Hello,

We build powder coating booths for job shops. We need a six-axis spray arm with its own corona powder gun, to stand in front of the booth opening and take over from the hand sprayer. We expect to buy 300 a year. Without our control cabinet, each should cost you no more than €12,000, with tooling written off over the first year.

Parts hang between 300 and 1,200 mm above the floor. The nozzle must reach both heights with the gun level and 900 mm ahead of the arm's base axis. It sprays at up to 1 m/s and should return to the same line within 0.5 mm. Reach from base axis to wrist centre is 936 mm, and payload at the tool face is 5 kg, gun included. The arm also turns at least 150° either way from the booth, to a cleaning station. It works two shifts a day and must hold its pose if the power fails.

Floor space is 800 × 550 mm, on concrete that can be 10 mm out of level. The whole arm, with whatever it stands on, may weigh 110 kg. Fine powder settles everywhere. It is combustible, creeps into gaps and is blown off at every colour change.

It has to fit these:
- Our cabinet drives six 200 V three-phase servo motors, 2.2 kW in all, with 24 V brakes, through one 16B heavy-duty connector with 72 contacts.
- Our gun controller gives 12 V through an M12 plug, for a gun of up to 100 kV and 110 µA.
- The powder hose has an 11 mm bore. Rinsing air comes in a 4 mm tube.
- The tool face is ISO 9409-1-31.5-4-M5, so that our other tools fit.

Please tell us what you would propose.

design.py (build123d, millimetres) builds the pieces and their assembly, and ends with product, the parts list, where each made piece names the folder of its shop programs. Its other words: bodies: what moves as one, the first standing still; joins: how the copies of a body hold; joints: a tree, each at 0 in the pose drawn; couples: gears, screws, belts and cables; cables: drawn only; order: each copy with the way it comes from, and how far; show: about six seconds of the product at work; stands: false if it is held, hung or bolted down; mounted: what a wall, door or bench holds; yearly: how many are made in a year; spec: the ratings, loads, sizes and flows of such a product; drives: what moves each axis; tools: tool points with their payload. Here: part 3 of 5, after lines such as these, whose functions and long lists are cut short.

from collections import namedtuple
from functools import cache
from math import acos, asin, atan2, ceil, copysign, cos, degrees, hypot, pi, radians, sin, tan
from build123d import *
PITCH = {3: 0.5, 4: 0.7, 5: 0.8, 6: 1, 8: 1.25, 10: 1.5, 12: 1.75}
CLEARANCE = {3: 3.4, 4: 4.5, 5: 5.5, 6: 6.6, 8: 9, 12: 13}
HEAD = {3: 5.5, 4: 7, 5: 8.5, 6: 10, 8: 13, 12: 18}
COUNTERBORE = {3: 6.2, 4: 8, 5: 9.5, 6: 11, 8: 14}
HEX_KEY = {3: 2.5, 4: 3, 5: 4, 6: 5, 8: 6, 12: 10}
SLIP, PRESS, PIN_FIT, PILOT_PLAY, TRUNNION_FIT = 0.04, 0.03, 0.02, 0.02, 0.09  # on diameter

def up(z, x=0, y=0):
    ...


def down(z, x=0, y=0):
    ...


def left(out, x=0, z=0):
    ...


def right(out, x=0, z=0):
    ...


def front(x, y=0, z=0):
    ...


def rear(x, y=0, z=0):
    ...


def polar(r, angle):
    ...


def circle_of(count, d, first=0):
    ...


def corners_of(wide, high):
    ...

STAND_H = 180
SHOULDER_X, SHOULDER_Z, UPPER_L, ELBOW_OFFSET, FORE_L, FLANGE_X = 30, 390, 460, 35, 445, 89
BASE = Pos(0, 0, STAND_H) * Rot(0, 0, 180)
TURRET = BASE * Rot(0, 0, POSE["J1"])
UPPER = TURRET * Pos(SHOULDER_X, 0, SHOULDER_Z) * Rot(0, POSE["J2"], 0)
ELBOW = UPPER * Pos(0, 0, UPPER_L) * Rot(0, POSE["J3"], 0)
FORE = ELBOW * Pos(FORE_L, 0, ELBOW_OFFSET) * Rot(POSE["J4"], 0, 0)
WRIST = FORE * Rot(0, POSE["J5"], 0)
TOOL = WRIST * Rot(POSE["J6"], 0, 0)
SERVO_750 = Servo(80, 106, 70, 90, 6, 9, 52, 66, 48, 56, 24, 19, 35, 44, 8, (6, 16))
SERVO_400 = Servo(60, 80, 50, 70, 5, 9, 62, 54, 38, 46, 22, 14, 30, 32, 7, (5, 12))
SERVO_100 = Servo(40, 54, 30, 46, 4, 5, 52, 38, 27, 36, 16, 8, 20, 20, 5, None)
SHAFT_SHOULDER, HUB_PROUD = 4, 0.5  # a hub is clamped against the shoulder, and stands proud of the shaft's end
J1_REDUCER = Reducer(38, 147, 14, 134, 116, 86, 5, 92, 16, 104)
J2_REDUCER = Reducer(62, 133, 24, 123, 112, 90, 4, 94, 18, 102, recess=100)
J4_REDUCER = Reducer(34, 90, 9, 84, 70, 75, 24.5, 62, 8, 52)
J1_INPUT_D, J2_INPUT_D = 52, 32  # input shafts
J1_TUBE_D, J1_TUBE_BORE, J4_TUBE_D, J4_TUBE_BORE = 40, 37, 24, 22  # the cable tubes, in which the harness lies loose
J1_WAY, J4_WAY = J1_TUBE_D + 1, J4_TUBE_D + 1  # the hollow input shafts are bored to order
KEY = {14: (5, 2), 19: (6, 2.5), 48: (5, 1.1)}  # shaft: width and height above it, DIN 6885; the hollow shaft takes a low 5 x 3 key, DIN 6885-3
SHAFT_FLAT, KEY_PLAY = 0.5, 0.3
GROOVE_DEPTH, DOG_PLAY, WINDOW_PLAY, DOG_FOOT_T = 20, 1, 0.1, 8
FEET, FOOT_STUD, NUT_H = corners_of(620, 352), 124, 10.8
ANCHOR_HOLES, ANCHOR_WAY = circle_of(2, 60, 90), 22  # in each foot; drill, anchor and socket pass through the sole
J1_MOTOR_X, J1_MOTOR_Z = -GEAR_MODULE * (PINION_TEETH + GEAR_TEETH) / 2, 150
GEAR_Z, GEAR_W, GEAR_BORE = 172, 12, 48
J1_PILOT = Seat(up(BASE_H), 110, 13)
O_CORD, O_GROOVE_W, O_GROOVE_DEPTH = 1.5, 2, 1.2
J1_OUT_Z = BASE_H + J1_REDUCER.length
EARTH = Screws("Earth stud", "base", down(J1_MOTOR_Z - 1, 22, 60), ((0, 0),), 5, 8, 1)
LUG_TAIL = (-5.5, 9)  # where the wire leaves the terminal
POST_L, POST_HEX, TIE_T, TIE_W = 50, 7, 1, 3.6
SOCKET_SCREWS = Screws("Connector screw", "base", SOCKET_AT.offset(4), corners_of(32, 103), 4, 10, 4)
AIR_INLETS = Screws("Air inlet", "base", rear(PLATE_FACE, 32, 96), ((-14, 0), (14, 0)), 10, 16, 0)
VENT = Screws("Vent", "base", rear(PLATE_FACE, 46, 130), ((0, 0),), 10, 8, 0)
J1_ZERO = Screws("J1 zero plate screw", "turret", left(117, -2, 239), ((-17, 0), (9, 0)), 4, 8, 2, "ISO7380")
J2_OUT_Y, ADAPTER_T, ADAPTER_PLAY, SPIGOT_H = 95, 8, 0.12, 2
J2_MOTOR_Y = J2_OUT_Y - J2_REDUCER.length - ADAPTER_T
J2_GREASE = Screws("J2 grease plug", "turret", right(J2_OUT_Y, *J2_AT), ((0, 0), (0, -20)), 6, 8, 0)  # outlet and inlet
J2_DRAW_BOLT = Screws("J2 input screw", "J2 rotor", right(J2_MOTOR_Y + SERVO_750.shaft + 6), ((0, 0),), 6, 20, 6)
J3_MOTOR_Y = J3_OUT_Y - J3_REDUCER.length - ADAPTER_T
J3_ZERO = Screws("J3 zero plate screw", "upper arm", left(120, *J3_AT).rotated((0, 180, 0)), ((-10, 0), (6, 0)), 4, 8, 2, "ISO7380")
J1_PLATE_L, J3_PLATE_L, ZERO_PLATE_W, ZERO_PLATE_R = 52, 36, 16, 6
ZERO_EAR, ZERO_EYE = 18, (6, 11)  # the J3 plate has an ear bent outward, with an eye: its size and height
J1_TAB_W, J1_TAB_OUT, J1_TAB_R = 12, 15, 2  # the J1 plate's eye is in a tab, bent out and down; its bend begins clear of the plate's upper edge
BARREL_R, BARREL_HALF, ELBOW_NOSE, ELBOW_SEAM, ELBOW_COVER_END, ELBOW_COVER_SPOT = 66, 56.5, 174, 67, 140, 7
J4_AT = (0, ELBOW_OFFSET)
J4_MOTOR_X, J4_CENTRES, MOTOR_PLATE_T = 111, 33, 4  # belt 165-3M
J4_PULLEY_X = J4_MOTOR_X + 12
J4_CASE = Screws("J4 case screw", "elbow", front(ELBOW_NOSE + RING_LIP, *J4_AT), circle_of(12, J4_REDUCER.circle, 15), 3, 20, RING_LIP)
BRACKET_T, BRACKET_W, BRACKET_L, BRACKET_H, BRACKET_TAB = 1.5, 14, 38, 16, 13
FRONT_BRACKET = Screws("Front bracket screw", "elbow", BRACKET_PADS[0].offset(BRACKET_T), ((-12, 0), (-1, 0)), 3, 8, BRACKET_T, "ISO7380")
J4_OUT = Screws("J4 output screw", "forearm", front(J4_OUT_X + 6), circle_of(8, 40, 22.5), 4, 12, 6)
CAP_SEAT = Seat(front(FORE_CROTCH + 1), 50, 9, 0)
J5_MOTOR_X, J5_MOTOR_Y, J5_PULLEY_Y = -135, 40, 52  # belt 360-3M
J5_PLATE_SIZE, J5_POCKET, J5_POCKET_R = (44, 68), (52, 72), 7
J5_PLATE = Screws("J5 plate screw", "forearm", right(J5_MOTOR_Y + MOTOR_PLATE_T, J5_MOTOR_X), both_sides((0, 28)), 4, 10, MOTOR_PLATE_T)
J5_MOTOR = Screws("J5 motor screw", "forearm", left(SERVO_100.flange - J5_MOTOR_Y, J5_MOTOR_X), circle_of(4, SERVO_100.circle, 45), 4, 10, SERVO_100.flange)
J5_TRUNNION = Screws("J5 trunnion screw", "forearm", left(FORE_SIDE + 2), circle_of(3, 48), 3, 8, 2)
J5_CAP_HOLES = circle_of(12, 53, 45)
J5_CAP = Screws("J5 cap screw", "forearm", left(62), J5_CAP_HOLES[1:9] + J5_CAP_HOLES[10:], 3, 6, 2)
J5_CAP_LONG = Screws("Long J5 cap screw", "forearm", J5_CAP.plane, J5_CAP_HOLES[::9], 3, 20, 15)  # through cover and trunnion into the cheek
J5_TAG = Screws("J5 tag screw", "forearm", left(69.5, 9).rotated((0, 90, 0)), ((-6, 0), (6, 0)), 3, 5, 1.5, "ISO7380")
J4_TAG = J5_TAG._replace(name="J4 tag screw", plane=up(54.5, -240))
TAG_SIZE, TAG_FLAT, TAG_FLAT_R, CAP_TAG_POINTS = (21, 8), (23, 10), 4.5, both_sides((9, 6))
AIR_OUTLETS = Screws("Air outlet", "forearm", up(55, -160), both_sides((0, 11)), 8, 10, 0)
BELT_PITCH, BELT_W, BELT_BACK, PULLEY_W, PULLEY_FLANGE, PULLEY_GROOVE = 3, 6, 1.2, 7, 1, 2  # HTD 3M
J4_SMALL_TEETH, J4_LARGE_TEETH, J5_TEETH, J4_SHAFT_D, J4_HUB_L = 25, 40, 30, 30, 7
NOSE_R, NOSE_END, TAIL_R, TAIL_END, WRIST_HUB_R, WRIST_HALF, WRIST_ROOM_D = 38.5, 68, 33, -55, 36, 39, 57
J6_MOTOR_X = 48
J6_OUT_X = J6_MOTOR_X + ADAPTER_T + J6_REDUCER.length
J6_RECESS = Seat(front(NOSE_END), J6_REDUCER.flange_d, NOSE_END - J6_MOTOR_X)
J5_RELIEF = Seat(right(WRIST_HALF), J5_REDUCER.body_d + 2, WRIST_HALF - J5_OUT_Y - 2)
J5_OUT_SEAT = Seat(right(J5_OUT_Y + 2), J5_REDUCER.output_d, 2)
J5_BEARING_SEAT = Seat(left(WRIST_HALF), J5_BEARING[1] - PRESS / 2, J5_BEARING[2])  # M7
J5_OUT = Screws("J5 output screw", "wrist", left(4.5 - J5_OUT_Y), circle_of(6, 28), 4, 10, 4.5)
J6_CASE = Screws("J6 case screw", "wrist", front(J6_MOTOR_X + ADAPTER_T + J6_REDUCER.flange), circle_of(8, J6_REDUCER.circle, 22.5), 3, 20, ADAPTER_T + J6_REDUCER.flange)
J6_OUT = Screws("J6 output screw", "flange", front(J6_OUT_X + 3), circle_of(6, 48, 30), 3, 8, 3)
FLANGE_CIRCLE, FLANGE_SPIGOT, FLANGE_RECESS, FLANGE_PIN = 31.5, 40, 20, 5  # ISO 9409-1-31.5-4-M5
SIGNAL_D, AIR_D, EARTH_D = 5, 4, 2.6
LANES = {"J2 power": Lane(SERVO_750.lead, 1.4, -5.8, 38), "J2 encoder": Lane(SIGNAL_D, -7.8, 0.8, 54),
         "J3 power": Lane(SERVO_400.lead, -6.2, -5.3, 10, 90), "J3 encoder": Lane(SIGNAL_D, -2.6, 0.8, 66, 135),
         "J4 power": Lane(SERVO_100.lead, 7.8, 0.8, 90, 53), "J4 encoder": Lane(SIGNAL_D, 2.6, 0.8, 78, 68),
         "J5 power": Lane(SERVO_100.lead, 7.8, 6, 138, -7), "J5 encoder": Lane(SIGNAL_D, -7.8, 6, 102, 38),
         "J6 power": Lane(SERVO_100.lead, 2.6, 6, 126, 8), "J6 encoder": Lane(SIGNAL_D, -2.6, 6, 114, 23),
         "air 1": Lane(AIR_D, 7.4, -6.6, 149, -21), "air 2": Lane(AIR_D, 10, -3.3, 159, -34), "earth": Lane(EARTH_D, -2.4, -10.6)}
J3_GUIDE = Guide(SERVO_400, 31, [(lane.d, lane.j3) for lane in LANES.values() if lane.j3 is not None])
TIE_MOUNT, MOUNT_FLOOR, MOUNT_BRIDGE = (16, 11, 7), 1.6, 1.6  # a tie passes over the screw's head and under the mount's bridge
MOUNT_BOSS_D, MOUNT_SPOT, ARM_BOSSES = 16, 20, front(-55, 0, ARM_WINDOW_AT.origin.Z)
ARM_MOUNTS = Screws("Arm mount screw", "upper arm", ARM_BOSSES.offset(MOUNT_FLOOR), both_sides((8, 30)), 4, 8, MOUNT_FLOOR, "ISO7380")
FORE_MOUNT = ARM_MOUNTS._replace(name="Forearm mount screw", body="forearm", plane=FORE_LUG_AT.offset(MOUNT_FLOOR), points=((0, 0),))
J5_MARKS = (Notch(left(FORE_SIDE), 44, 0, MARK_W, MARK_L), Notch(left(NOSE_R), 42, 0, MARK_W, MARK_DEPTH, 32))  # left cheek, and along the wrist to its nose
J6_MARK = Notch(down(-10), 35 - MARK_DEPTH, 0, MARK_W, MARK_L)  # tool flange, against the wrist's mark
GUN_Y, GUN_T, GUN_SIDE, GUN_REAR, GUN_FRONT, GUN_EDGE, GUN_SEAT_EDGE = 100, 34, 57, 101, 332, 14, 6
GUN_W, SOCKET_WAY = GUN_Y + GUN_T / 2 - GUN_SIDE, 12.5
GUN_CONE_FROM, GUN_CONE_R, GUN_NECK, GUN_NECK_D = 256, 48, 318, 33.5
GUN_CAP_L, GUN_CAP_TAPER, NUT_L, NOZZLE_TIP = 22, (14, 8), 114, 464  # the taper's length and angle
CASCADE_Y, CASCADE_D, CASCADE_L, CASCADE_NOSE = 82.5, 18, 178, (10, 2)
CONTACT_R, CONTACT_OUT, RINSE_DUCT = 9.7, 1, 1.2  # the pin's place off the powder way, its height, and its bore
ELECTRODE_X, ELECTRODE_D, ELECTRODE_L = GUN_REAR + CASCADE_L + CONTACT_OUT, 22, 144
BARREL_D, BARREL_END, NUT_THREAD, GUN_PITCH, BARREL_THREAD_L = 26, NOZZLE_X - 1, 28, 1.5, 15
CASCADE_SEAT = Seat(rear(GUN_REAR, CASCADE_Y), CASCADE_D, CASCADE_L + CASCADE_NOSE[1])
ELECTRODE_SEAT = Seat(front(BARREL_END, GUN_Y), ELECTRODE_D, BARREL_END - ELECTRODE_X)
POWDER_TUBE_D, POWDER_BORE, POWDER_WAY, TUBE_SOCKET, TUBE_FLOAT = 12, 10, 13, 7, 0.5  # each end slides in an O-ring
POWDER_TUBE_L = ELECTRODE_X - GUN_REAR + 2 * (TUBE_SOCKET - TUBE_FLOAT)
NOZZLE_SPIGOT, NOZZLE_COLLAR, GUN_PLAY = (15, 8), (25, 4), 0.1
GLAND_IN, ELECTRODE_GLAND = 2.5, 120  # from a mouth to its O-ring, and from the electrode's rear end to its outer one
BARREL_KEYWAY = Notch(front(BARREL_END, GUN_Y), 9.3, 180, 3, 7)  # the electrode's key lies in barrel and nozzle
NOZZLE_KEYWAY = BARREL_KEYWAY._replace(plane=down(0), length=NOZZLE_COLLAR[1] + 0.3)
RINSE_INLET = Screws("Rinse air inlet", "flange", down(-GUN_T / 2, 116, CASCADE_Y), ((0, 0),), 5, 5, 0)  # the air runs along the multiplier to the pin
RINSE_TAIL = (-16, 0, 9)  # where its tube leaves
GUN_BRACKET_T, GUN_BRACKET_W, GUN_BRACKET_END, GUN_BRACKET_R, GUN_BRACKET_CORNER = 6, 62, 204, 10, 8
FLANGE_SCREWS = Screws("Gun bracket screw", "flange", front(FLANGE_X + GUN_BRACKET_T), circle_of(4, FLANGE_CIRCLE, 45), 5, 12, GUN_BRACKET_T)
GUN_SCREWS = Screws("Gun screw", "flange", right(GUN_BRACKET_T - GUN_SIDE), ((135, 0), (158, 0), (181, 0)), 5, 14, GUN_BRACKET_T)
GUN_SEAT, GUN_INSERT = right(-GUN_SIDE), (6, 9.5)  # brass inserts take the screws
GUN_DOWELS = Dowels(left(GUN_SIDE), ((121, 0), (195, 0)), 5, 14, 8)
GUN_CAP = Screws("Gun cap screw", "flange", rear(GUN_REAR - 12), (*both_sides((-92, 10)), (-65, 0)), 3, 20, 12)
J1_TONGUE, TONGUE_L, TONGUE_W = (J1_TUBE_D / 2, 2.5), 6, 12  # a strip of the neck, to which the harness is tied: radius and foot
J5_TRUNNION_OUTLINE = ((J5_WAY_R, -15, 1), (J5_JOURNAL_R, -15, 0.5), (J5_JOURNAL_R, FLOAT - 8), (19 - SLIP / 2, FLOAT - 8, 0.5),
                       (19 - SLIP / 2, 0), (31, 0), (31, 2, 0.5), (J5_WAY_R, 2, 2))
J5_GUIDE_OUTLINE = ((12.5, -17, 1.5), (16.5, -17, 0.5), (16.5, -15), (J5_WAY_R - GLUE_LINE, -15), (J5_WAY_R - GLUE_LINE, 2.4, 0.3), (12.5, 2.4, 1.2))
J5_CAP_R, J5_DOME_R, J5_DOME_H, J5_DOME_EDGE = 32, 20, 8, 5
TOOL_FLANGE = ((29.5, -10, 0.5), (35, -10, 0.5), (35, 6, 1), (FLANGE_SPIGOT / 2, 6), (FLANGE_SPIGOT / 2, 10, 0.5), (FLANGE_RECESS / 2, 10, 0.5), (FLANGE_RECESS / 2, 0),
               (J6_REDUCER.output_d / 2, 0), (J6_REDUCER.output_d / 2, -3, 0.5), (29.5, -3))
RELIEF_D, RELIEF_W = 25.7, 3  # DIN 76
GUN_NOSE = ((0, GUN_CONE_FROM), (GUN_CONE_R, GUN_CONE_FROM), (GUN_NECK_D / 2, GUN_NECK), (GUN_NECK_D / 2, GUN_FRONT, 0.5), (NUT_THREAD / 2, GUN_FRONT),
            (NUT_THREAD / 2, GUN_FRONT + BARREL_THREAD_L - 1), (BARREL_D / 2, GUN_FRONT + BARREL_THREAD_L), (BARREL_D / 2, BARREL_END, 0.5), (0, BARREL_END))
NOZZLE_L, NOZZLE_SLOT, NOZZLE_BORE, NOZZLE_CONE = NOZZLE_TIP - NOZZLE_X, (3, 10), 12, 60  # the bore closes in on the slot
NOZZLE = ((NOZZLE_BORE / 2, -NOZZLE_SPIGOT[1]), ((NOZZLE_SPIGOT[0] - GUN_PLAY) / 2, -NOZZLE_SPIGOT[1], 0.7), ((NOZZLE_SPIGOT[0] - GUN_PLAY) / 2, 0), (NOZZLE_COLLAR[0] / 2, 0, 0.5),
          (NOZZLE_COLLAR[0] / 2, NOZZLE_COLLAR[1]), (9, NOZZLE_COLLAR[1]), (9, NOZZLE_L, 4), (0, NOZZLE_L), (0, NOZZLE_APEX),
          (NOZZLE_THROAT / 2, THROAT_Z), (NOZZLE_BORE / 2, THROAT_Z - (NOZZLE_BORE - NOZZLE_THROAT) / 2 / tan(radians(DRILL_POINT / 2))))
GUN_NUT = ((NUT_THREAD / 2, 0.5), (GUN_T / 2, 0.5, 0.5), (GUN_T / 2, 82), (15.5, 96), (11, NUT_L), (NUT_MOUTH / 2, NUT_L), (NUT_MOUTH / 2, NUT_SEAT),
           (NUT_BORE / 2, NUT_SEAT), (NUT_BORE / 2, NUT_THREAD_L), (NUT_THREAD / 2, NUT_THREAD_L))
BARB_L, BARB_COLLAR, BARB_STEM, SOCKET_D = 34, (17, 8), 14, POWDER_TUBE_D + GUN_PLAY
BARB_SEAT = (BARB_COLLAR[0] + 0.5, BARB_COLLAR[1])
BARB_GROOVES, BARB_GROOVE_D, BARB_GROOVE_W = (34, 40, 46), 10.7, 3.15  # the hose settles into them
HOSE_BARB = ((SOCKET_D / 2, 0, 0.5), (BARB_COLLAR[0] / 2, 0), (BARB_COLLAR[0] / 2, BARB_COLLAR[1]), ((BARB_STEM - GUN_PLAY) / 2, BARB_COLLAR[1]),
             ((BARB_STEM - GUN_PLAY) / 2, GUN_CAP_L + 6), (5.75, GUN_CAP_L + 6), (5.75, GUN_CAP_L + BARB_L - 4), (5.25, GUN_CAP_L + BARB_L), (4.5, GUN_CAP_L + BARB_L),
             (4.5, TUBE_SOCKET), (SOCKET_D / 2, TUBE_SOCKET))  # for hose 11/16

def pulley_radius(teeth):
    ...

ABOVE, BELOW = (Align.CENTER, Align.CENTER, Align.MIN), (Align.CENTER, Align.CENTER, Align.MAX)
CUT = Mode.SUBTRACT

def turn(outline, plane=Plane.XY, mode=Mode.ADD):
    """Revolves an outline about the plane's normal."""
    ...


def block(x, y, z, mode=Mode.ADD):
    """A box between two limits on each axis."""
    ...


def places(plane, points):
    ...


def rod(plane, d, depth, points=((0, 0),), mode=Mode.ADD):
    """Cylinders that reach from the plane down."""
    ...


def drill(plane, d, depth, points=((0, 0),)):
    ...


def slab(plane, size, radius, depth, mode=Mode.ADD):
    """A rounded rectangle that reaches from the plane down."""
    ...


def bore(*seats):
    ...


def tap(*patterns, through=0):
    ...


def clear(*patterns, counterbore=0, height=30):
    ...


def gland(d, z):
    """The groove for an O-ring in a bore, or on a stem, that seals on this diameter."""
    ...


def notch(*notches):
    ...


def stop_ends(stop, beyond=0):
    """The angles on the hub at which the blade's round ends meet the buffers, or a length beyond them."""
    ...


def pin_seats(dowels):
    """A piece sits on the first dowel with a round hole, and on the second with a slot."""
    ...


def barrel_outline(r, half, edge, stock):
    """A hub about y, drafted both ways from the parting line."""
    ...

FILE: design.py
def make_j5_motor_plate():
    """Its slots set the belt's tension."""
    with BuildPart() as part:
        with BuildSketch():
            RectangleRounded(*J5_PLATE_SIZE, 6)
            Circle(SERVO_100.pilot / 2 + 0.15, mode=CUT)
            with Locations(*J5_MOTOR.points):
                Circle(J5_MOTOR.size / 2, mode=CUT)
            with Locations(*J5_PLATE.points):
                SlotCenterToCenter(4, CLEARANCE[4], mode=CUT)
        extrude(amount=MOTOR_PLATE_T)
    return part.part


def make_j5_trunnion():
    with BuildPart() as part:
        turn(J5_TRUNNION_OUTLINE)
        clear(J5_TRUNNION._replace(plane=up(J5_TRUNNION.grip), points=J5_TRUNNION.points + J5_CAP_LONG.points))
    return part.part


def make_j5_cable_guide():
    with BuildPart() as part:
        turn(J5_GUIDE_OUTLINE)
    return part.part


def make_j5_cap():
    with BuildPart() as part:
        Cylinder(J5_CAP_R, J5_CAP.grip, align=ABOVE)
        Cylinder(J5_DOME_R, J5_DOME_H, align=ABOVE)
        fillet(part.edges().sort_by(Axis.Z)[-1], J5_DOME_EDGE)
        clear(J5_CAP._replace(plane=up(J5_CAP.grip), points=J5_CAP_HOLES))
        drill(up(J5_DOME_H), J5_TAG.size, J5_DOME_H, CAP_TAG_POINTS)
    return part.part


# ---------------------------------------------------------------- wrist


@cache
def wrist_skin(stock=0):
    with BuildPart() as part:
        turn(((0, TAIL_END - 2), (TAIL_R, TAIL_END), (TAIL_R, 22), (NOSE_R, 38), (NOSE_R, NOSE_END + stock), (0, NOSE_END + stock)), front(0).rotated((90, 0, 0)))
        fillet(part.edges().filter_by(GeomType.CIRCLE).sort_by(Axis.X)[0], 8)
        turn(barrel_outline(WRIST_HUB_R, WRIST_HALF, 1, stock), right(0))
    return part.part


@cache
def wrist_room():
    """For the J6 motor, flat on the side of the J5 reducer."""
    with BuildPart() as part:
        turn(((0, TAIL_END + 5), (WRIST_ROOM_D / 2, TAIL_END + 5, 4), (WRIST_ROOM_D / 2, NOSE_END + 4), (0, NOSE_END + 4)), front(0).rotated((90, 0, 0)))
        block((-34, 34), (-40, -22), (-40, 40), CUT)
        rod(left(WRIST_HALF + 4), 42, 30)
    return part.part


def make_wrist_body():
    skin, room = wrist_skin(), wrist_room()
    with BuildPart() as part:
        add(skin)
        add(room, mode=CUT)
        bore(J6_RECESS, J5_RELIEF, J5_OUT_SEAT, J5_BEARING_SEAT)
        clear(J5_OUT, counterbore=COUNTERBORE[4], height=6)
        tap(J6_CASE)
        notch(J5_MARKS[1])
    return part.part


def make_tool_flange():
    face = up(FLANGE_X - J6_OUT_X)
    with BuildPart() as part:
        turn(TOOL_FLANGE)
        clear(J6_OUT._replace(plane=up(J6_OUT.grip)), counterbore=COUNTERBORE[3])
        drill(face, FLANGE_SCREWS.size, 10, FLANGE_SCREWS.points)
        drill(face, FLANGE_PIN - PIN_FIT, 10, circle_of(1, FLANGE_CIRCLE))
        notch(J6_MARK)
    return part.part


# ---------------------------------------------------------------- plates, tags and brackets


def make_j1_zero_plate():
    t, x = J1_ZERO.grip, (J1_PLATE_L - J1_TAB_W) / 2
    edge, top, out = ZERO_PLATE_W / 2, -ZERO_PLATE_W / 2 - 2 * t, J1_TAB_OUT - t / 2
    with BuildPart() as part:
        Box(J1_PLATE_L, ZERO_PLATE_W, t, align=ABOVE)
        fillet(part.edges().filter_by(Axis.Z).group_by(Axis.X)[0], ZERO_PLATE_R)
        bent_strip(Plane.YZ.offset(x), ((0, t / 2), (top, t / 2), (top, out), (edge, out)), t, t, J1_TAB_W)
        fillet(part.edges().filter_by(Axis.Z).group_by(Axis.Z)[-1], J1_TAB_R)
        clear(J1_ZERO._replace(plane=up(t)))
        drill(up(J1_TAB_OUT, x), ZERO_EYE[0], t)
    return part.part


def make_j3_zero_plate():
    t, x = J3_ZERO.grip, (J3_PLATE_L - J3_ZERO.grip) / 2
    with BuildPart() as part:
        bent_strip(Plane.XZ, ((-J3_PLATE_L / 2, t / 2), (x, t / 2), (x, ZERO_EAR)), t, t, ZERO_PLATE_W)
        fillet(part.edges().filter_by(Axis.Z).group_by(Axis.X)[0], ZERO_PLATE_R)
        clear(J3_ZERO._replace(plane=up(t)))
        drill(front(J3_PLATE_L / 2, 0, ZERO_EYE[1]), ZERO_EYE[0], t)
    return part.part


def make_zero_tag():
    with BuildPart() as part:
        with BuildSketch():
            SlotOverall(*TAG_SIZE)
        extrude(amount=J4_TAG.grip)
        clear(J4_TAG._replace(plane=up(J4_TAG.grip)))
    return part.part


def bent_strip(plane, corners, thickness, radius, width):
    """A strip of one thickness along a middle line, bent to an inside radius."""
    with BuildSketch(plane) as section:
        with BuildLine():
            FilletPolyline(*corners, radius=radius + thickness / 2)
        trace(line_width=thickness)
    extrude(section.sketch, width / 2, both=True)


def make_zero_bracket():
    x, low, high = (BRACKET_L - BRACKET_T) / 2, BRACKET_T / 2, BRACKET_H - BRACKET_T / 2
    with BuildPart() as part:
        bent_strip(Plane.XZ, ((-BRACKET_L / 2, low), (x, low), (x, high), (BRACKET_L / 2 - BRACKET_TAB, high)), BRACKET_T, BRACKET_T, BRACKET_W)
        clear(FRONT_BRACKET._replace(plane=up(BRACKET_T)))
    return part.part


# ---------------------------------------------------------------- gun


def on_leg(pattern):
    return [(0, along - FLANGE_X) for along, _ in pattern.points]


def make_gun_bracket():
    """Lies on the tool flange, x toward the gun."""
    t, x = GUN_BRACKET_T, GUN_SIDE - GUN_BRACKET_T / 2
    with BuildPart() as part:
        bent_strip(Plane.XZ, ((-GUN_BRACKET_W / 2, t / 2), (x, t / 2), (x, GUN_BRACKET_END - FLANGE_X)), t, GUN_BRACKET_R, GUN_BRACKET_W)
        fillet(part.edges().filter_by(Axis.X).group_by(Axis.Z)[-1] + part.edges().filter_by(Axis.Z).group_by(Axis.X)[0], GUN_BRACKET_CORNER)
        clear(FLANGE_SCREWS._replace(plane=up(t)))
        drill(up(t), FLANGE_PIN + PIN_FIT, t, circle_of(1, FLANGE_CIRCLE))
        drill(front(GUN_SIDE), CLEARANCE[GUN_SCREWS.size], t, on_leg(GUN_SCREWS))
        drill(front(GUN_SIDE), GUN_DOWELS.d - PIN_FIT, t, on_leg(GUN_DOWELS))
    return part.part


def gun_section(x):
    """Powder tube and multiplier lie side by side; the side on the bracket is flat."""
    with BuildSketch(front(x, GUN_SIDE + GUN_W / 2)) as section:
        Rectangle(GUN_W, GUN_T)
        fillet(section.vertices().group_by(Axis.X)[-1], GUN_EDGE)
        fillet(section.vertices().group_by(Axis.X)[0], GUN_SEAT_EDGE)
    return section.sketch


def make_gun_body():
    axis = front(0, GUN_Y)
    with BuildPart() as part:
        turn(((0, GUN_REAR), (GUN_CONE_R, GUN_REAR), *GUN_NOSE[1:]), axis)
        extrude(gun_section(GUN_REAR), BARREL_END - GUN_REAR, mode=Mode.INTERSECT)
        turn(((RELIEF_D / 2, 0), (GUN_T / 2, 0), (GUN_T / 2, RELIEF_W), (RELIEF_D / 2, RELIEF_W)), axis.offset(GUN_FRONT), CUT)
        bore(ELECTRODE_SEAT, CASCADE_SEAT)
        drill(rear(GUN_REAR, GUN_Y), POWDER_WAY, ELECTRODE_X - GUN_REAR)
        notch(BARREL_KEYWAY)
        drill(GUN_SEAT, GUN_INSERT[0], GUN_INSERT[1] + 0.5, GUN_SCREWS.points)
        pin_seats(GUN_DOWELS)
        tap(GUN_CAP)
        tap(RINSE_INLET, through=GUN_T / 2)
    return part.part


def make_gun_cap():
    with BuildPart() as part:
        extrude(gun_section(GUN_REAR), GUN_CAP_TAPER[0] - GUN_CAP_L)
        extrude(part.faces().sort_by(Axis.X)[0], GUN_CAP_TAPER[0], taper=GUN_CAP_TAPER[1])
        drill(front(GUN_REAR, GUN_Y), BARB_STEM, GUN_CAP_L)
        drill(front(GUN_REAR, GUN_Y), *BARB_SEAT)
        drill(front(GUN_REAR, CASCADE_Y), SOCKET_WAY, GUN_CAP_L)
        clear(GUN_CAP, counterbore=COUNTERBORE[3])
    return part.part


def make_powder_tube():
    with BuildPart() as part:
        Cylinder(POWDER_TUBE_D / 2, POWDER_TUBE_L, align=ABOVE)
        drill(up(POWDER_TUBE_L), POWDER_BORE, POWDER_TUBE_L)
    return part.part


def make_gun_nut():
    with BuildPart() as part:
        turn(GUN_NUT)
    return part.part


def make_nozzle():
    with BuildPart() as part:
        turn(NOZZLE)
        block((-NOZZLE_SLOT[0] / 2, NOZZLE_SLOT[0] / 2), (-12, 12), (NOZZLE_L - NOZZLE_SLOT[1], NOZZLE_L), CUT)
        notch(NOZZLE_KEYWAY)
    return part.part


def make_hose_barb():
    with BuildPart() as part:
        turn(HOSE_BARB)
        gland(POWDER_TUBE_D, GLAND_IN)
        for z in BARB_GROOVES:
            turn(((BARB_GROOVE_D / 2, z), (7, z), (7, z + BARB_GROOVE_W), (BARB_GROOVE_D / 2, z + BARB_GROOVE_W)), mode=CUT)
    return part.part


# ---------------------------------------------------------------- bought drives: z along the shaft, origin on the motor's flange or the reducer's output face


def shaft_key(d, start, end, mode=Mode.ADD, play=0):
    block((0, d / 2 + KEY[d][1] + play), (-KEY[d][0] / 2, KEY[d][0] / 2), (start, end), mode)


def shaft_flat(d, start, end):
    block((d / 2 - SHAFT_FLAT, d), (-d, d), (start, end), CUT)


def shaft_socket(d, start, end):
    """The bore of an input hub: keyed, or with a flat for the smallest motor."""
    drill(up(end), d, end - start)
    if d in KEY:
        shaft_key(d, start, end, CUT, KEY_PLAY)
    else:
        block((d / 2 - SHAFT_FLAT, d / 2 + 0.5), (-d / 3, d / 3), (start, end))


def power_outlet(servo):
    """Where the power and brake lead leaves, toward the encoder."""
    return (servo.side + servo.lead) / 2 + 1.6, 0, -servo.flange - 12


def encoder_outlet(servo):
    """Where the encoder's lead leaves, toward the flange."""
    return servo.brake_d / 2 + 3, 0, -servo.body - servo.brake - 2


def lead_outlet(face, height, length):
    """A low moulded outlet, from which a flying lead runs along the motor."""
    block((face[0] - 10, face[0] + height / 2), (-height / 2 - 1, height / 2 + 1), (face[2], face[2] + length))


@cache
def motor_stator(servo):
    holes = circle_of(4, servo.circle, 45)
    with BuildPart() as part:
        with BuildSketch():
            Rectangle(servo.side, servo.side)
            Circle(servo.corner / 2, mode=Mode.INTERSECT)
        extrude(amount=-servo.body)
        with BuildSketch(up(-servo.flange)):
            with PolarLocations(servo.circle / 2 + 5, 4, 45):
                SlotCenterToCenter(10, HEAD[servo.screw] + 1.5)
        extrude(amount=-servo.body, mode=CUT)
        rod(up(2.5), servo.pilot - PILOT_PLAY, 2.5)
        lead_outlet(power_outlet(servo), servo.lead + 1, 10)
        drill(up(0), CLEARANCE[servo.screw], servo.flange, holes)
        drill(up(3), servo.shaft_d + 4.05, servo.body + 3)
        drill(up(-servo.flange), servo.rotor_d + 1, servo.body - servo.flange - 5)
    return part.part


@cache
def motor_rotor(servo):
    with BuildPart() as part:
        turn(((0, 0), (servo.shaft_d / 2, 0), (servo.shaft_d / 2, servo.shaft, 0.4), (0, servo.shaft)))
        rod(up(SHAFT_SHOULDER), servo.shaft_d + 4, 8 + servo.body + servo.brake)
        rod(up(-servo.flange - 0.05), servo.rotor_d, servo.body - servo.flange - 5.1)
        rod(up(-servo.body - 5.2), servo.brake_d - 10, 4)  # brake disc
        rod(up(-servo.body - servo.brake - 3), servo.encoder_d - 14, 1)  # code disc
        if servo.shaft_d in KEY:
            shaft_key(servo.shaft_d, 9, servo.shaft - 1)
        else:
            shaft_flat(servo.shaft_d, SHAFT_SHOULDER, servo.shaft)
        if servo.end_tap:
            drill(up(servo.shaft), *servo.end_tap)
    return part.part


@cache
def motor_brake(servo):
    with BuildPart() as part:
        rod(up(-servo.body), servo.brake_d, servo.brake)
        drill(up(-servo.body), servo.shaft_d + 4.05, servo.brake)
        drill(up(-servo.body - 5), servo.brake_d - 8, 4.4)
    return part.part


@cache
def motor_encoder(servo):
    back = up(-servo.body - servo.brake)
    with BuildPart() as part:
        rod(back, servo.encoder_d, servo.encoder)
        lead_outlet(encoder_outlet(servo), 6, -12)
        drill(back, servo.encoder_d - 10, servo.encoder - 5)
    return part.part


def race(r, *levels):
    """A bore or shaft with the ridges of its rolling rows, upward."""
    return [p for z in levels for p in ((r, z - 2), (r + 2, z), (r, z + 2))]


def output_holes(screws):
    drill(up(0), screws.size, screws.length - screws.grip + 1.5, screws.points)


def case_holes(unit, screws):
    drill(up(unit.flange - unit.length), CLEARANCE[screws.size], unit.flange, screws.points)
    if unit.recess:
        drill(down(-unit.length), unit.recess, SPIGOT_H + 0.5)


def case_outside(unit):
    top, shoulder = -unit.nose - 0.5, unit.flange - unit.length
    return [(unit.flange_d / 2 - SLIP / 2, -unit.length, 0.4), (unit.flange_d / 2 - SLIP / 2, shoulder), (unit.body_d / 2 - SLIP / 2, shoulder), (unit.body_d / 2 - SLIP / 2, top, 0.5)]


def cycloid_inside(unit, back, play):
    """Angular contact rows at both ends, the two cycloid discs between them."""
    r, middle = unit.race_d / 2 + play, (back - unit.nose) / 2
    discs = [(r, middle - 9 - play), (unit.gear_d / 2 + play, middle - 9 - play), (unit.gear_d / 2 + play, middle + 9 + play), (r, middle + 9 + play)]
    return [*race(r, back + 6), *discs, *race(r, -unit.nose - 6)]


def cycloid_case(unit, screws, pilot=0):
    back, r = -unit.length - pilot, unit.race_d / 2 + 0.05
    spigot = [(J1_PILOT.d / 2 - SLIP / 2, back, 0.5), (J1_PILOT.d / 2 - SLIP / 2, -unit.length)] if pilot else []
    with BuildPart() as part:
        turn([(r, back), *spigot, *case_outside(unit), (r, -unit.nose - 0.5), *cycloid_inside(unit, back, 0.05)[::-1]])
        case_holes(unit, screws)
    return part.part


def eccentric_shaft(unit, d, back, play=0, mode=Mode.ADD):
    rod(up(-unit.hub + play), d + 2 * play, -back - unit.hub + play, mode=mode)
    rod(up(-unit.hub - 4 + play), d + 8 + 2 * play, 18 + 2 * play, mode=mode)


def cycloid_carrier(unit, screws, input_d, pilot=0, way=0):
    """Open over the end of a hollow eccentric shaft, so that a tube backs this while its gear is pressed on; or with room for an input gear and two grease holes."""
    back, r = -unit.length - pilot, unit.race_d / 2
    with BuildPart() as part:
        turn([(0, back + 3), (r, back + 3), *cycloid_inside(unit, back, 0), (r, -unit.nose), (unit.output_d / 2 - SLIP / 2, -unit.nose), (unit.output_d / 2 - SLIP / 2, 0, 0.4), (0, 0)])
        if way:
            eccentric_shaft(unit, input_d, back, 0.05, CUT)
            drill(up(0), way, unit.hub)
        else:
            drill(up(2 - unit.hub), input_d + 1, unit.length)
            drill(up(0), J2_GREASE.size, unit.length, J2_GREASE.points)
        output_holes(screws)
    return part.part


def j1_input_shaft():
    low = GEAR_Z - J1_OUT_Z
    with BuildPart() as part:
        eccentric_shaft(J1_REDUCER, J1_INPUT_D, low + GEAR_W)
        rod(up(low + GEAR_W), GEAR_BORE + PRESS, GEAR_W)
        shaft_key(GEAR_BORE, low, low + GEAR_W)
        drill(up(0), J1_WAY, -low)
    return part.part


def j2_input_shaft():
    """The reducer's input gear, drawn against the motor's shoulder by a screw; origin on the motor's flange."""
    end, seat = J2_OUT_Y - J2_MOTOR_Y - J2_REDUCER.hub, SERVO_750.shaft + J2_DRAW_BOLT.grip
    with BuildPart() as part:
        rod(up(end), J2_INPUT_D, end - SHAFT_SHOULDER)
        shaft_socket(SERVO_750.shaft_d, SHAFT_SHOULDER, SERVO_750.shaft + HUB_PROUD)
        clear(J2_DRAW_BOLT._replace(plane=up(seat)), counterbore=COUNTERBORE[J2_DRAW_BOLT.size])
    return part.part


def wave_case(unit, screws, input_d=0):
    """Circular spline and the outer ring of the crossed roller bearing."""
    r, teeth = unit.race_d / 2 + 0.05, 0.25 * unit.length - unit.length
    with BuildPart() as part:
        turn([(unit.gear_d / 2 + 0.05, -unit.length), *case_outside(unit), (r, -unit.nose - 0.5), *race(r, -(unit.nose + unit.hub) / 2)[::-1], (r, teeth), (unit.gear_d / 2 + 0.05, teeth)])
        if unit.cover:
            rod(up(unit.cover - unit.length), unit.body_d, unit.cover)
            drill(up(unit.cover - unit.length), input_d + 0.05, unit.cover)
        case_holes(unit, screws)
    return part.part

def wave_output(unit, screws, grease=None):
    """Flexspline cup and the output flange."""
    r, cup, face, rim = unit.race_d / 2, unit.gear_d / 2, unit.output_d / 2 - SLIP / 2, unit.cover + 0.5 - unit.length
    with BuildPart() as part:
        turn([(0, -unit.hub), (cup - 0.8, -unit.hub), (cup - 0.8, rim), (cup, rim), (cup, -unit.hub), (r, -unit.hub),
              *race(r, -(unit.nose + unit.hub) / 2), (r, -unit.nose), (face, -unit.nose), (face, 0, 0.4), (0, 0)])
        output_holes(screws)
        if unit.recess:
            drill(down(-unit.hub), 12, 3)  # room for the head of the shaft's screw
        if grease:
            drill(up(0), grease.size, unit.hub, grease.points)
    return part.part


def wave_generator(unit, servo, stub=0):
    """Cam and thin bearing, with a hub for a motor or a stub for a pulley."""
    d, motor = servo.shaft_d, -unit.length - ADAPTER_T
    with BuildPart() as part:
        rod(up(0.25 * unit.length - unit.length), unit.gear_d - 1.7, 0.25 * unit.length - unit.cover - 0.5)
        if stub:
            rod(up(-unit.hub - 0.05), d + 10, unit.length - unit.hub - unit.cover - 0.1)
            rod(up(unit.cover + 1 - unit.length), d, stub + unit.cover + 1)
            shaft_flat(d, -unit.length - stub, -unit.length)
        else:
            rod(up(motor + servo.shaft + HUB_PROUD), d + 10, servo.shaft + HUB_PROUD - SHAFT_SHOULDER)
            shaft_socket(d, motor + SHAFT_SHOULDER, motor + servo.shaft + HUB_PROUD)
    return part.part


def j4_flexspline():
    """Hat-shaped flexspline with its flange, the outer ring of the crossed roller bearing and the rear cover."""
    unit, seat = J4_REDUCER, -J4_REDUCER.length
    cup, r = unit.gear_d / 2, unit.race_d / 2 + 0.05
    with BuildPart() as part:
        turn([(J4_SHAFT_D / 2 + 0.03, seat - 10), (unit.body_d / 2 - SLIP / 2, seat - 10, 0.5), (unit.body_d / 2 - SLIP / 2, seat),
              (unit.flange_d / 2 - SLIP / 2, seat), (unit.flange_d / 2 - SLIP / 2, seat + unit.flange), (r, seat + unit.flange), *race(r, seat + 4)[::-1],
              (r, seat - 1), (cup, seat - 1), (cup, -unit.hub - 1), (cup - 0.8, -unit.hub - 1), (cup - 0.8, seat - 1), (J4_SHAFT_D / 2 + 0.03, seat - 1)])
        case_holes(unit, J4_CASE)
    return part.part


def j4_circular_spline():
    unit, seat = J4_REDUCER, -J4_REDUCER.length
    r, face = unit.race_d / 2, unit.output_d / 2 - SLIP / 2
    with BuildPart() as part:
        turn([(unit.gear_d / 2 + 0.05, seat), (r, seat), *race(r, seat + 4), (r, -unit.nose), (face, -unit.nose), (face, 0, 0.4),
              (J4_WAY / 2, 0), (J4_WAY / 2, -unit.hub), (unit.gear_d / 2 + 0.05, -unit.hub)])
        output_holes(J4_OUT)
    return part.part


def j4_wave_generator():
    unit, end = J4_REDUCER, J4_PULLEY_X - ELBOW_NOSE - J4_REDUCER.length
    with BuildPart() as part:
        rod(up(-unit.hub - 0.05), J4_SHAFT_D, -end - unit.hub - 0.05)
        rod(up(-unit.hub - 0.05), J4_SHAFT_D + 5, unit.length - unit.hub + 0.9)
        rod(up(-unit.hub - 1), unit.gear_d - 1.7, 7)
        shaft_flat(J4_SHAFT_D, end, end + PULLEY_W + J4_HUB_L)
        drill(up(0), J4_WAY, -end)
    return part.part


# ---------------------------------------------------------------- other bought parts


@cache
def screw(head, size, length):
    """ISO 4762 cap screw, ISO 7380 button head or ISO 4026 set screw."""
    high = {"ISO4762": size, "ISO7380": 0.55 * size, "ISO4026": 0}[head]
    key = {"ISO4762": HEX_KEY[size], "ISO7380": HEX_KEY[size] - 0.5, "ISO4026": size / 2}[head]
    crown = {"ISO4762": [(HEAD[size] / 2, 0), (HEAD[size] / 2, high, 0.1 * size)],
             "ISO7380": [(0.95 * size, 0), (0.95 * size, 0.15 * high), (0.8 * size, 0.6 * high), (0.45 * size, high)], "ISO4026": []}[head]
    with BuildPart() as part:
        turn([(0, -length), (size / 2, -length, 0.6 * PITCH[size]), (size / 2, 0), *crown, (0, high)])
        with BuildSketch(up(high)):
            RegularPolygon(key / 2, 6, major_radius=False)
        extrude(amount=-0.45 * size, mode=CUT)
    return part.part


@cache
def ring(bore_d, outer_d, width):
    with BuildPart() as part:
        Cylinder(outer_d / 2, width, align=ABOVE)
        if bore_d:
            drill(up(width), bore_d, width)
    return part.part


def ball_row(bore_d, outer_d, width, play=0):
    """The inner ring's outside, with the balls as a ridge on it."""
    r = bore_d / 2 + 0.16 * (outer_d - bore_d) + play
    return [(r, 0), *race(r, width / 2), (r, width)]


def inner_ring(bore_d, outer_d, width):
    with BuildPart() as part:
        turn([(bore_d / 2, 0), *ball_row(bore_d, outer_d, width), (bore_d / 2, width)])
    return part.part


def outer_ring(bore_d, outer_d, width):
    with BuildPart() as part:
        turn([(outer_d / 2, 0), (outer_d / 2, width), *ball_row(bore_d, outer_d, width, 0.03)[::-1]])
    return part.part


def lip_seal(shaft_d, outer_d, width):
    r = shaft_d / 2
    with BuildPart() as part:
        turn(((r + 1, width), (r - 0.1, 2), (r + 0.5, 1), (r + 2.5, 1), (r + 2.5, width - 2),
              (outer_d / 2 - 1.5, width - 2), (outer_d / 2 - 1.5, 0), (outer_d / 2 + 0.05, 0), (outer_d / 2 + 0.05, width)))
    return part.part


def sealing_cap():
    r = CAP_SEAT.d / 2 + 0.04
    with BuildPart() as part:
        turn(((r - 1.5, 0), (r, 0), (r, 7, 1), (0, 7), (0, 5.5), (r - 1.5, 5.5)))
    return part.part


def o_ring(bore_d):
    with BuildPart() as part:
        Torus((bore_d + O_CORD) / 2, O_CORD / 2)
    return part.part


def hexagon(plane, across, depth):
    with BuildSketch(plane) as outline:
        RegularPolygon(across / 2, 6, major_radius=False)
    extrude(outline.sketch, -depth)


def hexagon_screw(screws):
    """ISO 4017."""
    with BuildPart() as part:
        hexagon(up(0.7 * screws.size), HEAD[screws.size], 0.7 * screws.size)
        rod(up(0), screws.size, screws.length)
    return part.part


def nut_m12():
    with BuildPart() as part:
        hexagon(up(NUT_H), 18, NUT_H)
        drill(up(NUT_H), 12, NUT_H)
    return part.part


def levelling_foot():
    with BuildPart() as part:
        turn(((0, 0), (40, 0), (40, 6), (14, 16), (10, 24), (6, 24), (6, FOOT_STUD, 1), (0, FOOT_STUD)))
        drill(up(20), 9, 20, ANCHOR_HOLES)
    return part.part


def spacer(stud, across, length):
    with BuildPart() as part:
        hexagon(up(length), across, length)
        rod(up(0), stud.size, stud.length)
        drill(up(length), stud.size, 6)
    return part.part


def earth_lug():
    with BuildPart() as part:
        rod(up(EARTH.grip), 10, EARTH.grip)
        block((LUG_TAIL[0] - 1, LUG_TAIL[0] + 1), (-2, 2), (0, LUG_TAIL[1]))
        drill(up(EARTH.grip), 5.3, EARTH.grip)
    return part.part


def robot_socket():
    with BuildPart() as part:
        slab(up(4), (43, 113), 4, 4)
        slab(up(28), (43, 93), 5, 24)
        slab(up(0), (34, 78), 4, 24)
        block((-12, 12), (-47.2, 47.2), (20, 23))
        drill(up(4), CLEARANCE[4], 4, SOCKET_SCREWS.points)
        slab(up(28), (35, 80), 4, 12, CUT)
    return part.part


def robot_plug():
    with BuildPart() as part:
        slab(up(72), (43, 93), 5, 72)
        fillet(part.edges().group_by(Axis.Z)[-1], 4)
        slab(up(0), (35, 80), 4, 11)
        for side in (1, -1):
            block((-25, 25), (side * 28, side * 50), (14, 24))
            with BuildSketch(Plane.YZ):
                Polygon(*[(side * y, z) for y, z in ((47.3, 15), (47.3, -8.1), (46.6, -8.1), (47.3, -11), (50, -16), (51, -15.5), (48.5, -11), (48.5, 15))][::side], align=None)
            extrude(amount=12, both=True)
        hexagon(up(80), 36, 8)
        turn(((0, 80), (16, 80), (16, 100, 5), (0, 100)))
    return part.part


def air_inlet():
    """Bulkhead push-in fitting with its blanking plug."""
    with BuildPart() as part:
        rod(up(0), AIR_INLETS.size, AIR_INLETS.length)
        hexagon(up(6), 15, 6)
        turn(((0, 6), (6, 6), (6, 16), (4, 16), (4, 17), (6.5, 17), (6.5, 19), (2.5, 19), (2.5, 36), (4.5, 37), (4.5, 42, 1), (0, 42)))
        drill(up(16), 4, 16 + AIR_INLETS.length)
    return part.part


def air_outlet():
    """Swivel elbow, with the loop of its dust cap's strap."""
    with BuildPart() as part:
        rod(up(0), AIR_OUTLETS.size, AIR_OUTLETS.length)
        hexagon(up(6), 12, 6)
        slab(up(20), (12, 12), 3, 14)
        rod(front(12, 0, 14), 11, 24)
        rod(front(15, 0, 14), 9, 3)
        with Locations(left(0, -17, 11)):
            Torus(7, 0.9)
        drill(up(15), 4, 15 + AIR_OUTLETS.length)
        drill(front(15, 0, 14), 3, 15)
    return part.part


def vent():
    with BuildPart() as part:
        turn(((0, -VENT.length), (VENT.size / 2, -VENT.length), (VENT.size / 2, 0), (9, 0), (9, 6, 2), (0, 6)))
    return part.part


def band(circles, thickness, width):
    """A closed strip round circles (x, y, radius) that follow each other anticlockwise."""
    leaves = [degrees(atan2(v - y, u - x) - acos((r - s) / hypot(u - x, v - y))) for (x, y, r), (u, v, s) in zip(circles, circles[1:] + circles[:1])]
    with BuildPart() as part:
        for grow, mode in ((thickness, Mode.ADD), (0, CUT)):
            arcs = [[Vector(x, y) + polar(r + grow, angle) for angle in (meet, meet + (leave - meet) % 360 / 2, leave)]
                    for (x, y, r), meet, leave in zip(circles, leaves[-1:] + leaves, leaves)]
            with BuildSketch():
                with BuildLine():
                    for arc, following in zip(arcs, arcs[1:] + arcs[:1]):
                        ThreePointArc(*arc)
                        Line(arc[2], following[0])
                make_face()
            extrude(amount=width, dir=(0, 0, 1), mode=mode)
    return part.part


def belt(first_teeth, second_teeth, centres):
    """The belt's back; its teeth are left off."""
    return band([(0, 0, pulley_radius(first_teeth)), (centres, 0, pulley_radius(second_teeth))], BELT_BACK, BELT_W)


def cable_tie(*circles):
    """Its head is left off."""
    return band(circles, TIE_T, TIE_W)


def post_tie(bundle_r, centres):
    return cable_tie((0, 0, bundle_r), (centres, 0, POST_HEX / 2 / cos(radians(30))))


def tie_mount():
    length, width, height = TIE_MOUNT
    with BuildPart() as part:
        slab(up(height), (length, width), 1.5, height)
        block((-length, length), (-TIE_W / 2 - 0.3, TIE_W / 2 + 0.3), (height - MOUNT_BRIDGE - TIE_T - 0.4, height - MOUNT_BRIDGE), CUT)
        clear(FORE_MOUNT._replace(plane=up(MOUNT_FLOOR)), counterbore=COUNTERBORE[FORE_MOUNT.size])
    return part.part


def mount_tie(*circles):
    """Under a mount's bridge and round what lies on it; y is the height above the mount."""
    r = MOUNT_BRIDGE / 2
    return cable_tie((-TIE_MOUNT[0] / 2, -r, r), (TIE_MOUNT[0] / 2, -r, r), *circles)


def j3_motor_tie():
    """Round the brake, the lines that come through the guide and the encoder's own lead."""
    lines = [(*polar(J3_GUIDE.r, angle), d / 2) for d, angle in sorted(J3_GUIDE.slots, key=lambda slot: slot[1])]
    return cable_tie(*lines, (-encoder_outlet(SERVO_400)[0], 0, SIGNAL_D / 2), (0, 0, SERVO_400.brake_d / 2))


def j6_motor_tie():
    """Round the stator and the power lead."""
    half, r = SERVO_100.side / 2, 6
    return cable_tie((power_outlet(SERVO_100)[0], 0, SERVO_100.lead / 2), *((x, y, r) for x, y in corners_of(2 * (half - r), 2 * (half - r))))


def j6_brake_tie():
    """Round the brake and the encoder's lead."""
    return cable_tie((0, 0, SERVO_100.brake_d / 2), (encoder_outlet(SERVO_100)[0], 0, SIGNAL_D / 2))


def inline_plug(plug):
    """Plug and receptacle, latched together; the place of the key's rib is their coding."""
    _, high, length = plug.size
    with BuildPart() as part:
        Box(*plug.size)
        chamfer(part.edges().filter_by(Axis.Z), 1)
        with Locations((plug.key, high / 2)):
            Box(KEY_RIB, KEY_RIB, length)
    return part.part


def tongue_tie(r):
    """Round the harness, and over the edges and the back of the tube's tongue."""
    edge = degrees(asin(TONGUE_W / 2 / r))
    return cable_tie((0, TURRET_TIE_Y, J1_TUBE_BORE / 2 + TURRET_TIE_Y), *((*polar(r - 1, k * edge / 3 - 90), 1) for k in range(-3, 4)))


def multiplier():
    """Potted cascade and series resistor: M12 socket at the rear, contact ring round the nose. Ribs centre it and leave room for the rinse air."""
    with BuildPart() as part:
        rod(up(CASCADE_L + CASCADE_NOSE[1]), *CASCADE_NOSE)
        rod(up(CASCADE_L), CASCADE_D - 1, CASCADE_L - O_GROOVE_DEPTH)
        rod(up(CASCADE_L - 5), 2, 20, circle_of(3, CASCADE_D - 2 - 2 * GUN_PLAY, 60))
        rod(up(10), CASCADE_D - 2 * GUN_PLAY, 10 - O_GROOVE_DEPTH)
        gland(CASCADE_D, 2 * GLAND_IN)
        rod(up(O_GROOVE_DEPTH), 12, GUN_CAP_L + 9 + O_GROOVE_DEPTH)
    return part.part


def rinse_inlet():
    """Push-in elbow."""
    x, _, z = RINSE_TAIL
    with BuildPart() as part:
        rod(up(0), RINSE_INLET.size, RINSE_INLET.length)
        hexagon(up(4), 8, 4)
        rod(up(z), 7, z)
        rod(rear(x, 0, z), 9, 4.5 - x)
        drill(up(z), 2.4, z + RINSE_INLET.length)
        drill(rear(x, 0, z), 2.6, 2 - x)
    return part.part


def gun_insert():
    with BuildPart() as part:
        rod(up(0), *GUN_INSERT)
        drill(up(0), GUN_SCREWS.size, GUN_INSERT[1])
    return part.part


def gun_plug():
    with BuildPart() as part:
        turn(((6, 0), (7.5, 0), (7.5, 12), (6.5, 13), (5, 26), (0, 26), (0, 9), (6, 9)))
    return part.part


def electrode():
    """A keyed PTFE sleeve. Voltage and rinse air pass its hollow sprung pin and a web into the stem, which holds a second resistor and the needle."""
    r, end, web, (spigot_d, spigot_l) = (ELECTRODE_D - GUN_PLAY) / 2, ELECTRODE_L, 30, NOZZLE_SPIGOT
    with BuildPart() as part:
        turn(((SOCKET_D / 2, 0, 0.5), (r, 0, 0.2), (r, end), (spigot_d / 2, end, 0.5), (spigot_d / 2, end - spigot_l - GUN_PLAY), (NOZZLE_BORE / 2, end - spigot_l - GUN_PLAY),
              (NOZZLE_BORE / 2, 20), (POWDER_BORE / 2, TUBE_SOCKET), (SOCKET_D / 2, TUBE_SOCKET)))
        turn(((0, web - 12), (3.2, web - 4), (3.2, end - 20), (1.5, end), (1.5, end + 26), (0, end + 26)))
        for z in (web, end - 30):
            block((-8, 0), (-1.5, 1.5), (z - 4, z + 4))
        block((-NOZZLE_COLLAR[0] / 2, 0.2 - r), ((GUN_PLAY - BARREL_KEYWAY.width) / 2, (BARREL_KEYWAY.width - GUN_PLAY) / 2), (end - 7, end + 3))
        rod(up(0, -CONTACT_R), 2, CONTACT_OUT)
        drill(left(2, -CONTACT_R, -CONTACT_OUT), RINSE_DUCT + 0.2, 4)
        drill(up(web, -CONTACT_R), RINSE_DUCT, web + CONTACT_OUT)
        drill(front(0, 0, web), RINSE_DUCT + 0.2, CONTACT_R + 0.7)
        drill(up(end + 26), RINSE_DUCT + 0.6, end + 27 - web)
        rod(up(end + NOZZLE_L + 1), 0.8, end + NOZZLE_L + 3 - web)
        for d, z in ((POWDER_TUBE_D, GLAND_IN), (spigot_d, end - GLAND_IN), (ELECTRODE_D, ELECTRODE_GLAND)):
            gland(d, z)
    return part.part


def hose_coupling():
    with BuildPart() as part:
        turn(((5, 0), (12, 0, 1), (12, 40, 1), (9, 40), (9, 55), (5, 55)))
    return part.part


# ---------------------------------------------------------------- places of the drives

FRAMES = {"base": BASE, "turret": TURRET, "upper arm": UPPER, "elbow": ELBOW, "forearm": FORE, "wrist": WRIST, "flange": TOOL,
          "J1 rotor": BASE, "J2 rotor": UPPER, "J3 rotor": ELBOW, "J6 rotor": WRIST}
HALF_TURN = Rot(0, 0, 180)
UP, DOWN, LEFT, RIGHT, AHEAD, BEHIND = (0, 0, 1), (0, 0, -1), (0, 1, 0), (0, -1, 0), (1, 0, 0), (-1, 0, 0)


def on(frame, plane, *point):
    return frame * plane.location * Pos(*(point or (0, 0)))


J1_MOTOR_AT = on(BASE, up(J1_MOTOR_Z, J1_MOTOR_X)) * HALF_TURN
J2_MOTOR_AT = on(UPPER, right(J2_MOTOR_Y)) * HALF_TURN
J3_MOTOR_AT = on(ELBOW, right(J3_MOTOR_Y)) * Rot(0, 0, -90)
J4_MOTOR_AT = on(ELBOW, front(J4_MOTOR_X, 0, ELBOW_OFFSET + J4_CENTRES))
J5_MOTOR_AT = on(FORE, right(J5_MOTOR_Y, J5_MOTOR_X)) * HALF_TURN
J6_MOTOR_AT = on(WRIST, front(J6_MOTOR_X))
J3_ENCODER_AT, J4_ENCODER_AT = J3_MOTOR_AT * Rot(0, 0, -90), J4_MOTOR_AT * HALF_TURN
J4_SMALL_AT = J4_MOTOR_AT * Pos(0, 0, J4_PULLEY_X - J4_MOTOR_X)
J4_LARGE_AT = on(ELBOW, rear(J4_PULLEY_X + PULLEY_W, *J4_AT)) * HALF_TURN
J5_DRIVER_AT = J5_MOTOR_AT * Pos(0, 0, J5_PULLEY_Y - J5_MOTOR_Y)
J5_DRIVEN_AT = on(FORE, left(-J5_PULLEY_Y - PULLEY_W)) * HALF_TURN
SET_SCREW_L = 5
HOSE_END, CORD_END, RINSE_END = (560, 520, 12 - STAND_H), (380, 420, 7.5 - STAND_H), (393, 416, 4.5 - STAND_H)


def fitted(screws, piece=None):
    piece = piece or screw(screws.head, screws.size, screws.length)
    return [FRAMES[screws.body] * place * piece for place in places(screws.plane, screws.points)]


def set_screw(pulley_at, shaft_d, z):
    return on(pulley_at, front(shaft_d / 2 - SHAFT_FLAT + SET_SCREW_L, 0, z)) * screw("ISO4026", 3, SET_SCREW_L)


def pinned(frame, dowels):
    pin = ring(0, dowels.d, dowels.length)
    return [on(frame, dowels.plane, *p, dowels.out - dowels.length) * pin for p in dowels.points]


def buffers(frame, stop, buffer):
    hub, (low, high) = on(frame, right(stop.hub)), stop_ends(stop)
    return [hub * Rot(0, 0, low) * Rot(180, 0, 0) * buffer, hub * Rot(0, 0, high) * Pos(0, 0, -GROOVE_DEPTH) * buffer]


# ---------------------------------------------------------------- harness

# Robot torsion cable, for 360 degrees a metre; the four cables that pass J4 are for 720. The lines lie loose and greased in both cable tubes.
# J1 turns a clock-spring loop in the base; J4 twists a straight run from behind the J3 motor into the forearm, with a loose loop before each tie.
# The J6 motor is ordered with flying leads of torsion cable. At J2 and J3 the lines bend instead: each joint has a loop of its own in the left cheek, between two ties.
# The jackets are polyurethane; the cheeks' rooms are fettled and painted, and the loops are greased.
Plug = namedtuple("Plug", "name size key")  # a mated pair, and its key's place off the middle
LARGE_PLUG = Plug("Large motor plug", (14, 10, 36), 0)
SMALL_PLUG, J6_PLUG = (Plug(name, (10, 7, 25), key) for name, key in (("Small motor plug", -2), ("J6 motor plug", 2)))
ENCODER_A, ENCODER_B = (Plug(name, (8, 6, 18), key) for name, key in (("Encoder plug A", -2), ("Encoder plug B", 2)))
PLUGS, KEY_RIB = (LARGE_PLUG, SMALL_PLUG, J6_PLUG, ENCODER_A, ENCODER_B), 1.2
BEND = 3.1  # bend radius, in diameters
AIR_LANES = (LANES["air 1"], LANES["air 2"])
J1_BUNDLE_R, J4_BUNDLE_R, J1_BUNDLE_BEND, ARM_BUNDLE_BEND, J4_BUNDLE_BEND, J6_PAIR, J6_PAIR_BEND = 12.5, 7.7, 34, 29, 22, 5.2, 18.5
J2_LOOP, J3_LOOP = (61.5, 90, 6), (45.5, 87, 8)  # radius and y of the bundle's middle; a line leaves it so many degrees a millimetre of its diameter before its slot
BASE_TIE, ELBOW_TIE, FORE_TIE = (5, -62, 102), (39.5, 10, 5), (-146, 5, 39)  # the bundles' middles
TURRET_TIE_Y = -4  # the tie pulls the bundle toward the tube's tongue
COIL_AT, COIL_R, COIL_PITCH, COIL_FOOT = (32, 10), 43, 28, 18  # of the bundle's middle, in the base
COIL_START, COIL_STEP, COIL_BENDS = 275, 87, 12  # anticlockwise and downward: the first bend's angle, and degrees to the next
ARM_TIES = [ARM_BOSSES.from_local_coords((*p, TIE_MOUNT[2] + J1_BUNDLE_R)) for p in ARM_MOUNTS.points]
J2_PLUGS = {LARGE_PLUG: -4.5, ENCODER_B: 7.5}  # side by side on their mount
J3_TIE_Y, J6_TIES_X = 41.8, (26.5, -29)
CELL_SLACK = 40  # a loop that lets a cell come out of its holder with its in-line plug
Corner = namedtuple("Corner", "link point radius", defaults=[None])
Lead = namedtuple("Lead", "d finish plug harness flying flat")  # the plug joins the harness to the motor's flying lead; its flat side faces this way


def spot(frame, *point):
    return (frame * Pos(*point)).position


def way(frame, *direction):
    return spot(frame, *direction) - frame.position


def at(link, *points):
    return [Corner(link, spot(FRAMES[link], *p)) for p in points]


def runs_of(corners):
    return [(b.point - a.point).normalized() for a, b in zip(corners, corners[1:])]


def cable(d, finish, corners):
    """A cable along straight runs, bent round at each corner."""
    runs = runs_of(corners)
    through = [(*corners[0][:2], runs[0])]
    for (link, corner, radius), coming, going in zip(corners[1:], runs, runs[1:]):
        reach = max((radius or BEND * d) * tan(radians(coming.get_angle(going)) / 2), d / 2)
        through += [(link, corner - coming * reach, coming), (link, corner + going * reach, going)]
    through.append((*corners[-1][:2], runs[-1]))
    return {"d": d, "finish": finish, "through": [[link, list(p), list(v)] for link, p, v in through]}


def bundled(middle, radius, aside):
    """The corners of a cable that keeps its place beside the middle of a bundle."""
    runs, corners = runs_of(middle), [Corner(middle[0].link, middle[0].point + aside)]
    for (link, corner, own), coming, going in zip(middle[1:], runs, runs[1:]):
        normal, angle = coming.cross(going).normalized(), coming.get_angle(going)
        inward = aside.dot(normal.cross(coming))
        corners.append(Corner(link, corner + aside - coming * inward * tan(radians(angle) / 2), (own or radius) - inward))
        aside = aside.rotate(Axis((0, 0, 0), normal), angle)
    return [*corners, Corner(middle[-1].link, middle[-1].point + aside)]


def onward(corner, *step):
    return [Corner(corner.link, corner.point + way(FRAMES[corner.link], *step))]


def tie_on(post, middle, bundle_r):
    """A tie round a bundle and the post beside it."""
    x, y, z = post.plane.to_local_coords(Vector(middle))
    return on(FRAMES[post.body], post.plane, x, y, z - TIE_W / 2) * Rot(0, 0, degrees(atan2(-y, -x))) * post_tie(bundle_r, hypot(x, y))


def ties_in(mounts, *circles):
    return fitted(mounts, Pos(0, TIE_W / 2, TIE_MOUNT[2] - MOUNT_FLOOR) * Rot(90, 0, 0) * mount_tie(*circles))


def j2_plug_edges():
    """The edges of the two plugs on which their tie bears."""
    edges = ((ENCODER_B, 1, False), (ENCODER_B, 1, True), (LARGE_PLUG, 1, True), (LARGE_PLUG, -1, True), (LARGE_PLUG, -1, False))
    return [(J2_PLUGS[plug] + side * (plug.size[0] / 2 - 1), plug.size[1] + KEY_RIB / 2 - 1 if upper else 1, 1) for plug, side, upper in edges]


def loop(lane, fixed, centre, start, slot, r, y, lead):
    """A turn round a motor's tail, from a tangent at the start angle until the line turns in to its slot."""
    sweep = slot - start - copysign(lead * lane.d, slot - start)
    count = ceil(abs(sweep) / 45 + 0.5)
    step, r = sweep / (count - 0.5), r + lane.column
    turns = [polar(r / cos(radians(step / 2)), start + (k + 0.5) * step) for k in range(count)]
    *round_tail, last = at(fixed, *((centre[0] + u, y + lane.layer, centre[1] + v) for u, v in turns))
    return [*(corner._replace(radius=0.95 * r) for corner in round_tail), last]


def through_guide(link, guide, angle, *levels):
    x, z = polar(guide.r, angle)
    return at(link, *((x, y, z) for y in levels))


def wide_bends(link, radius, *points):
    return [corner._replace(radius=radius) for corner in at(link, *points)]
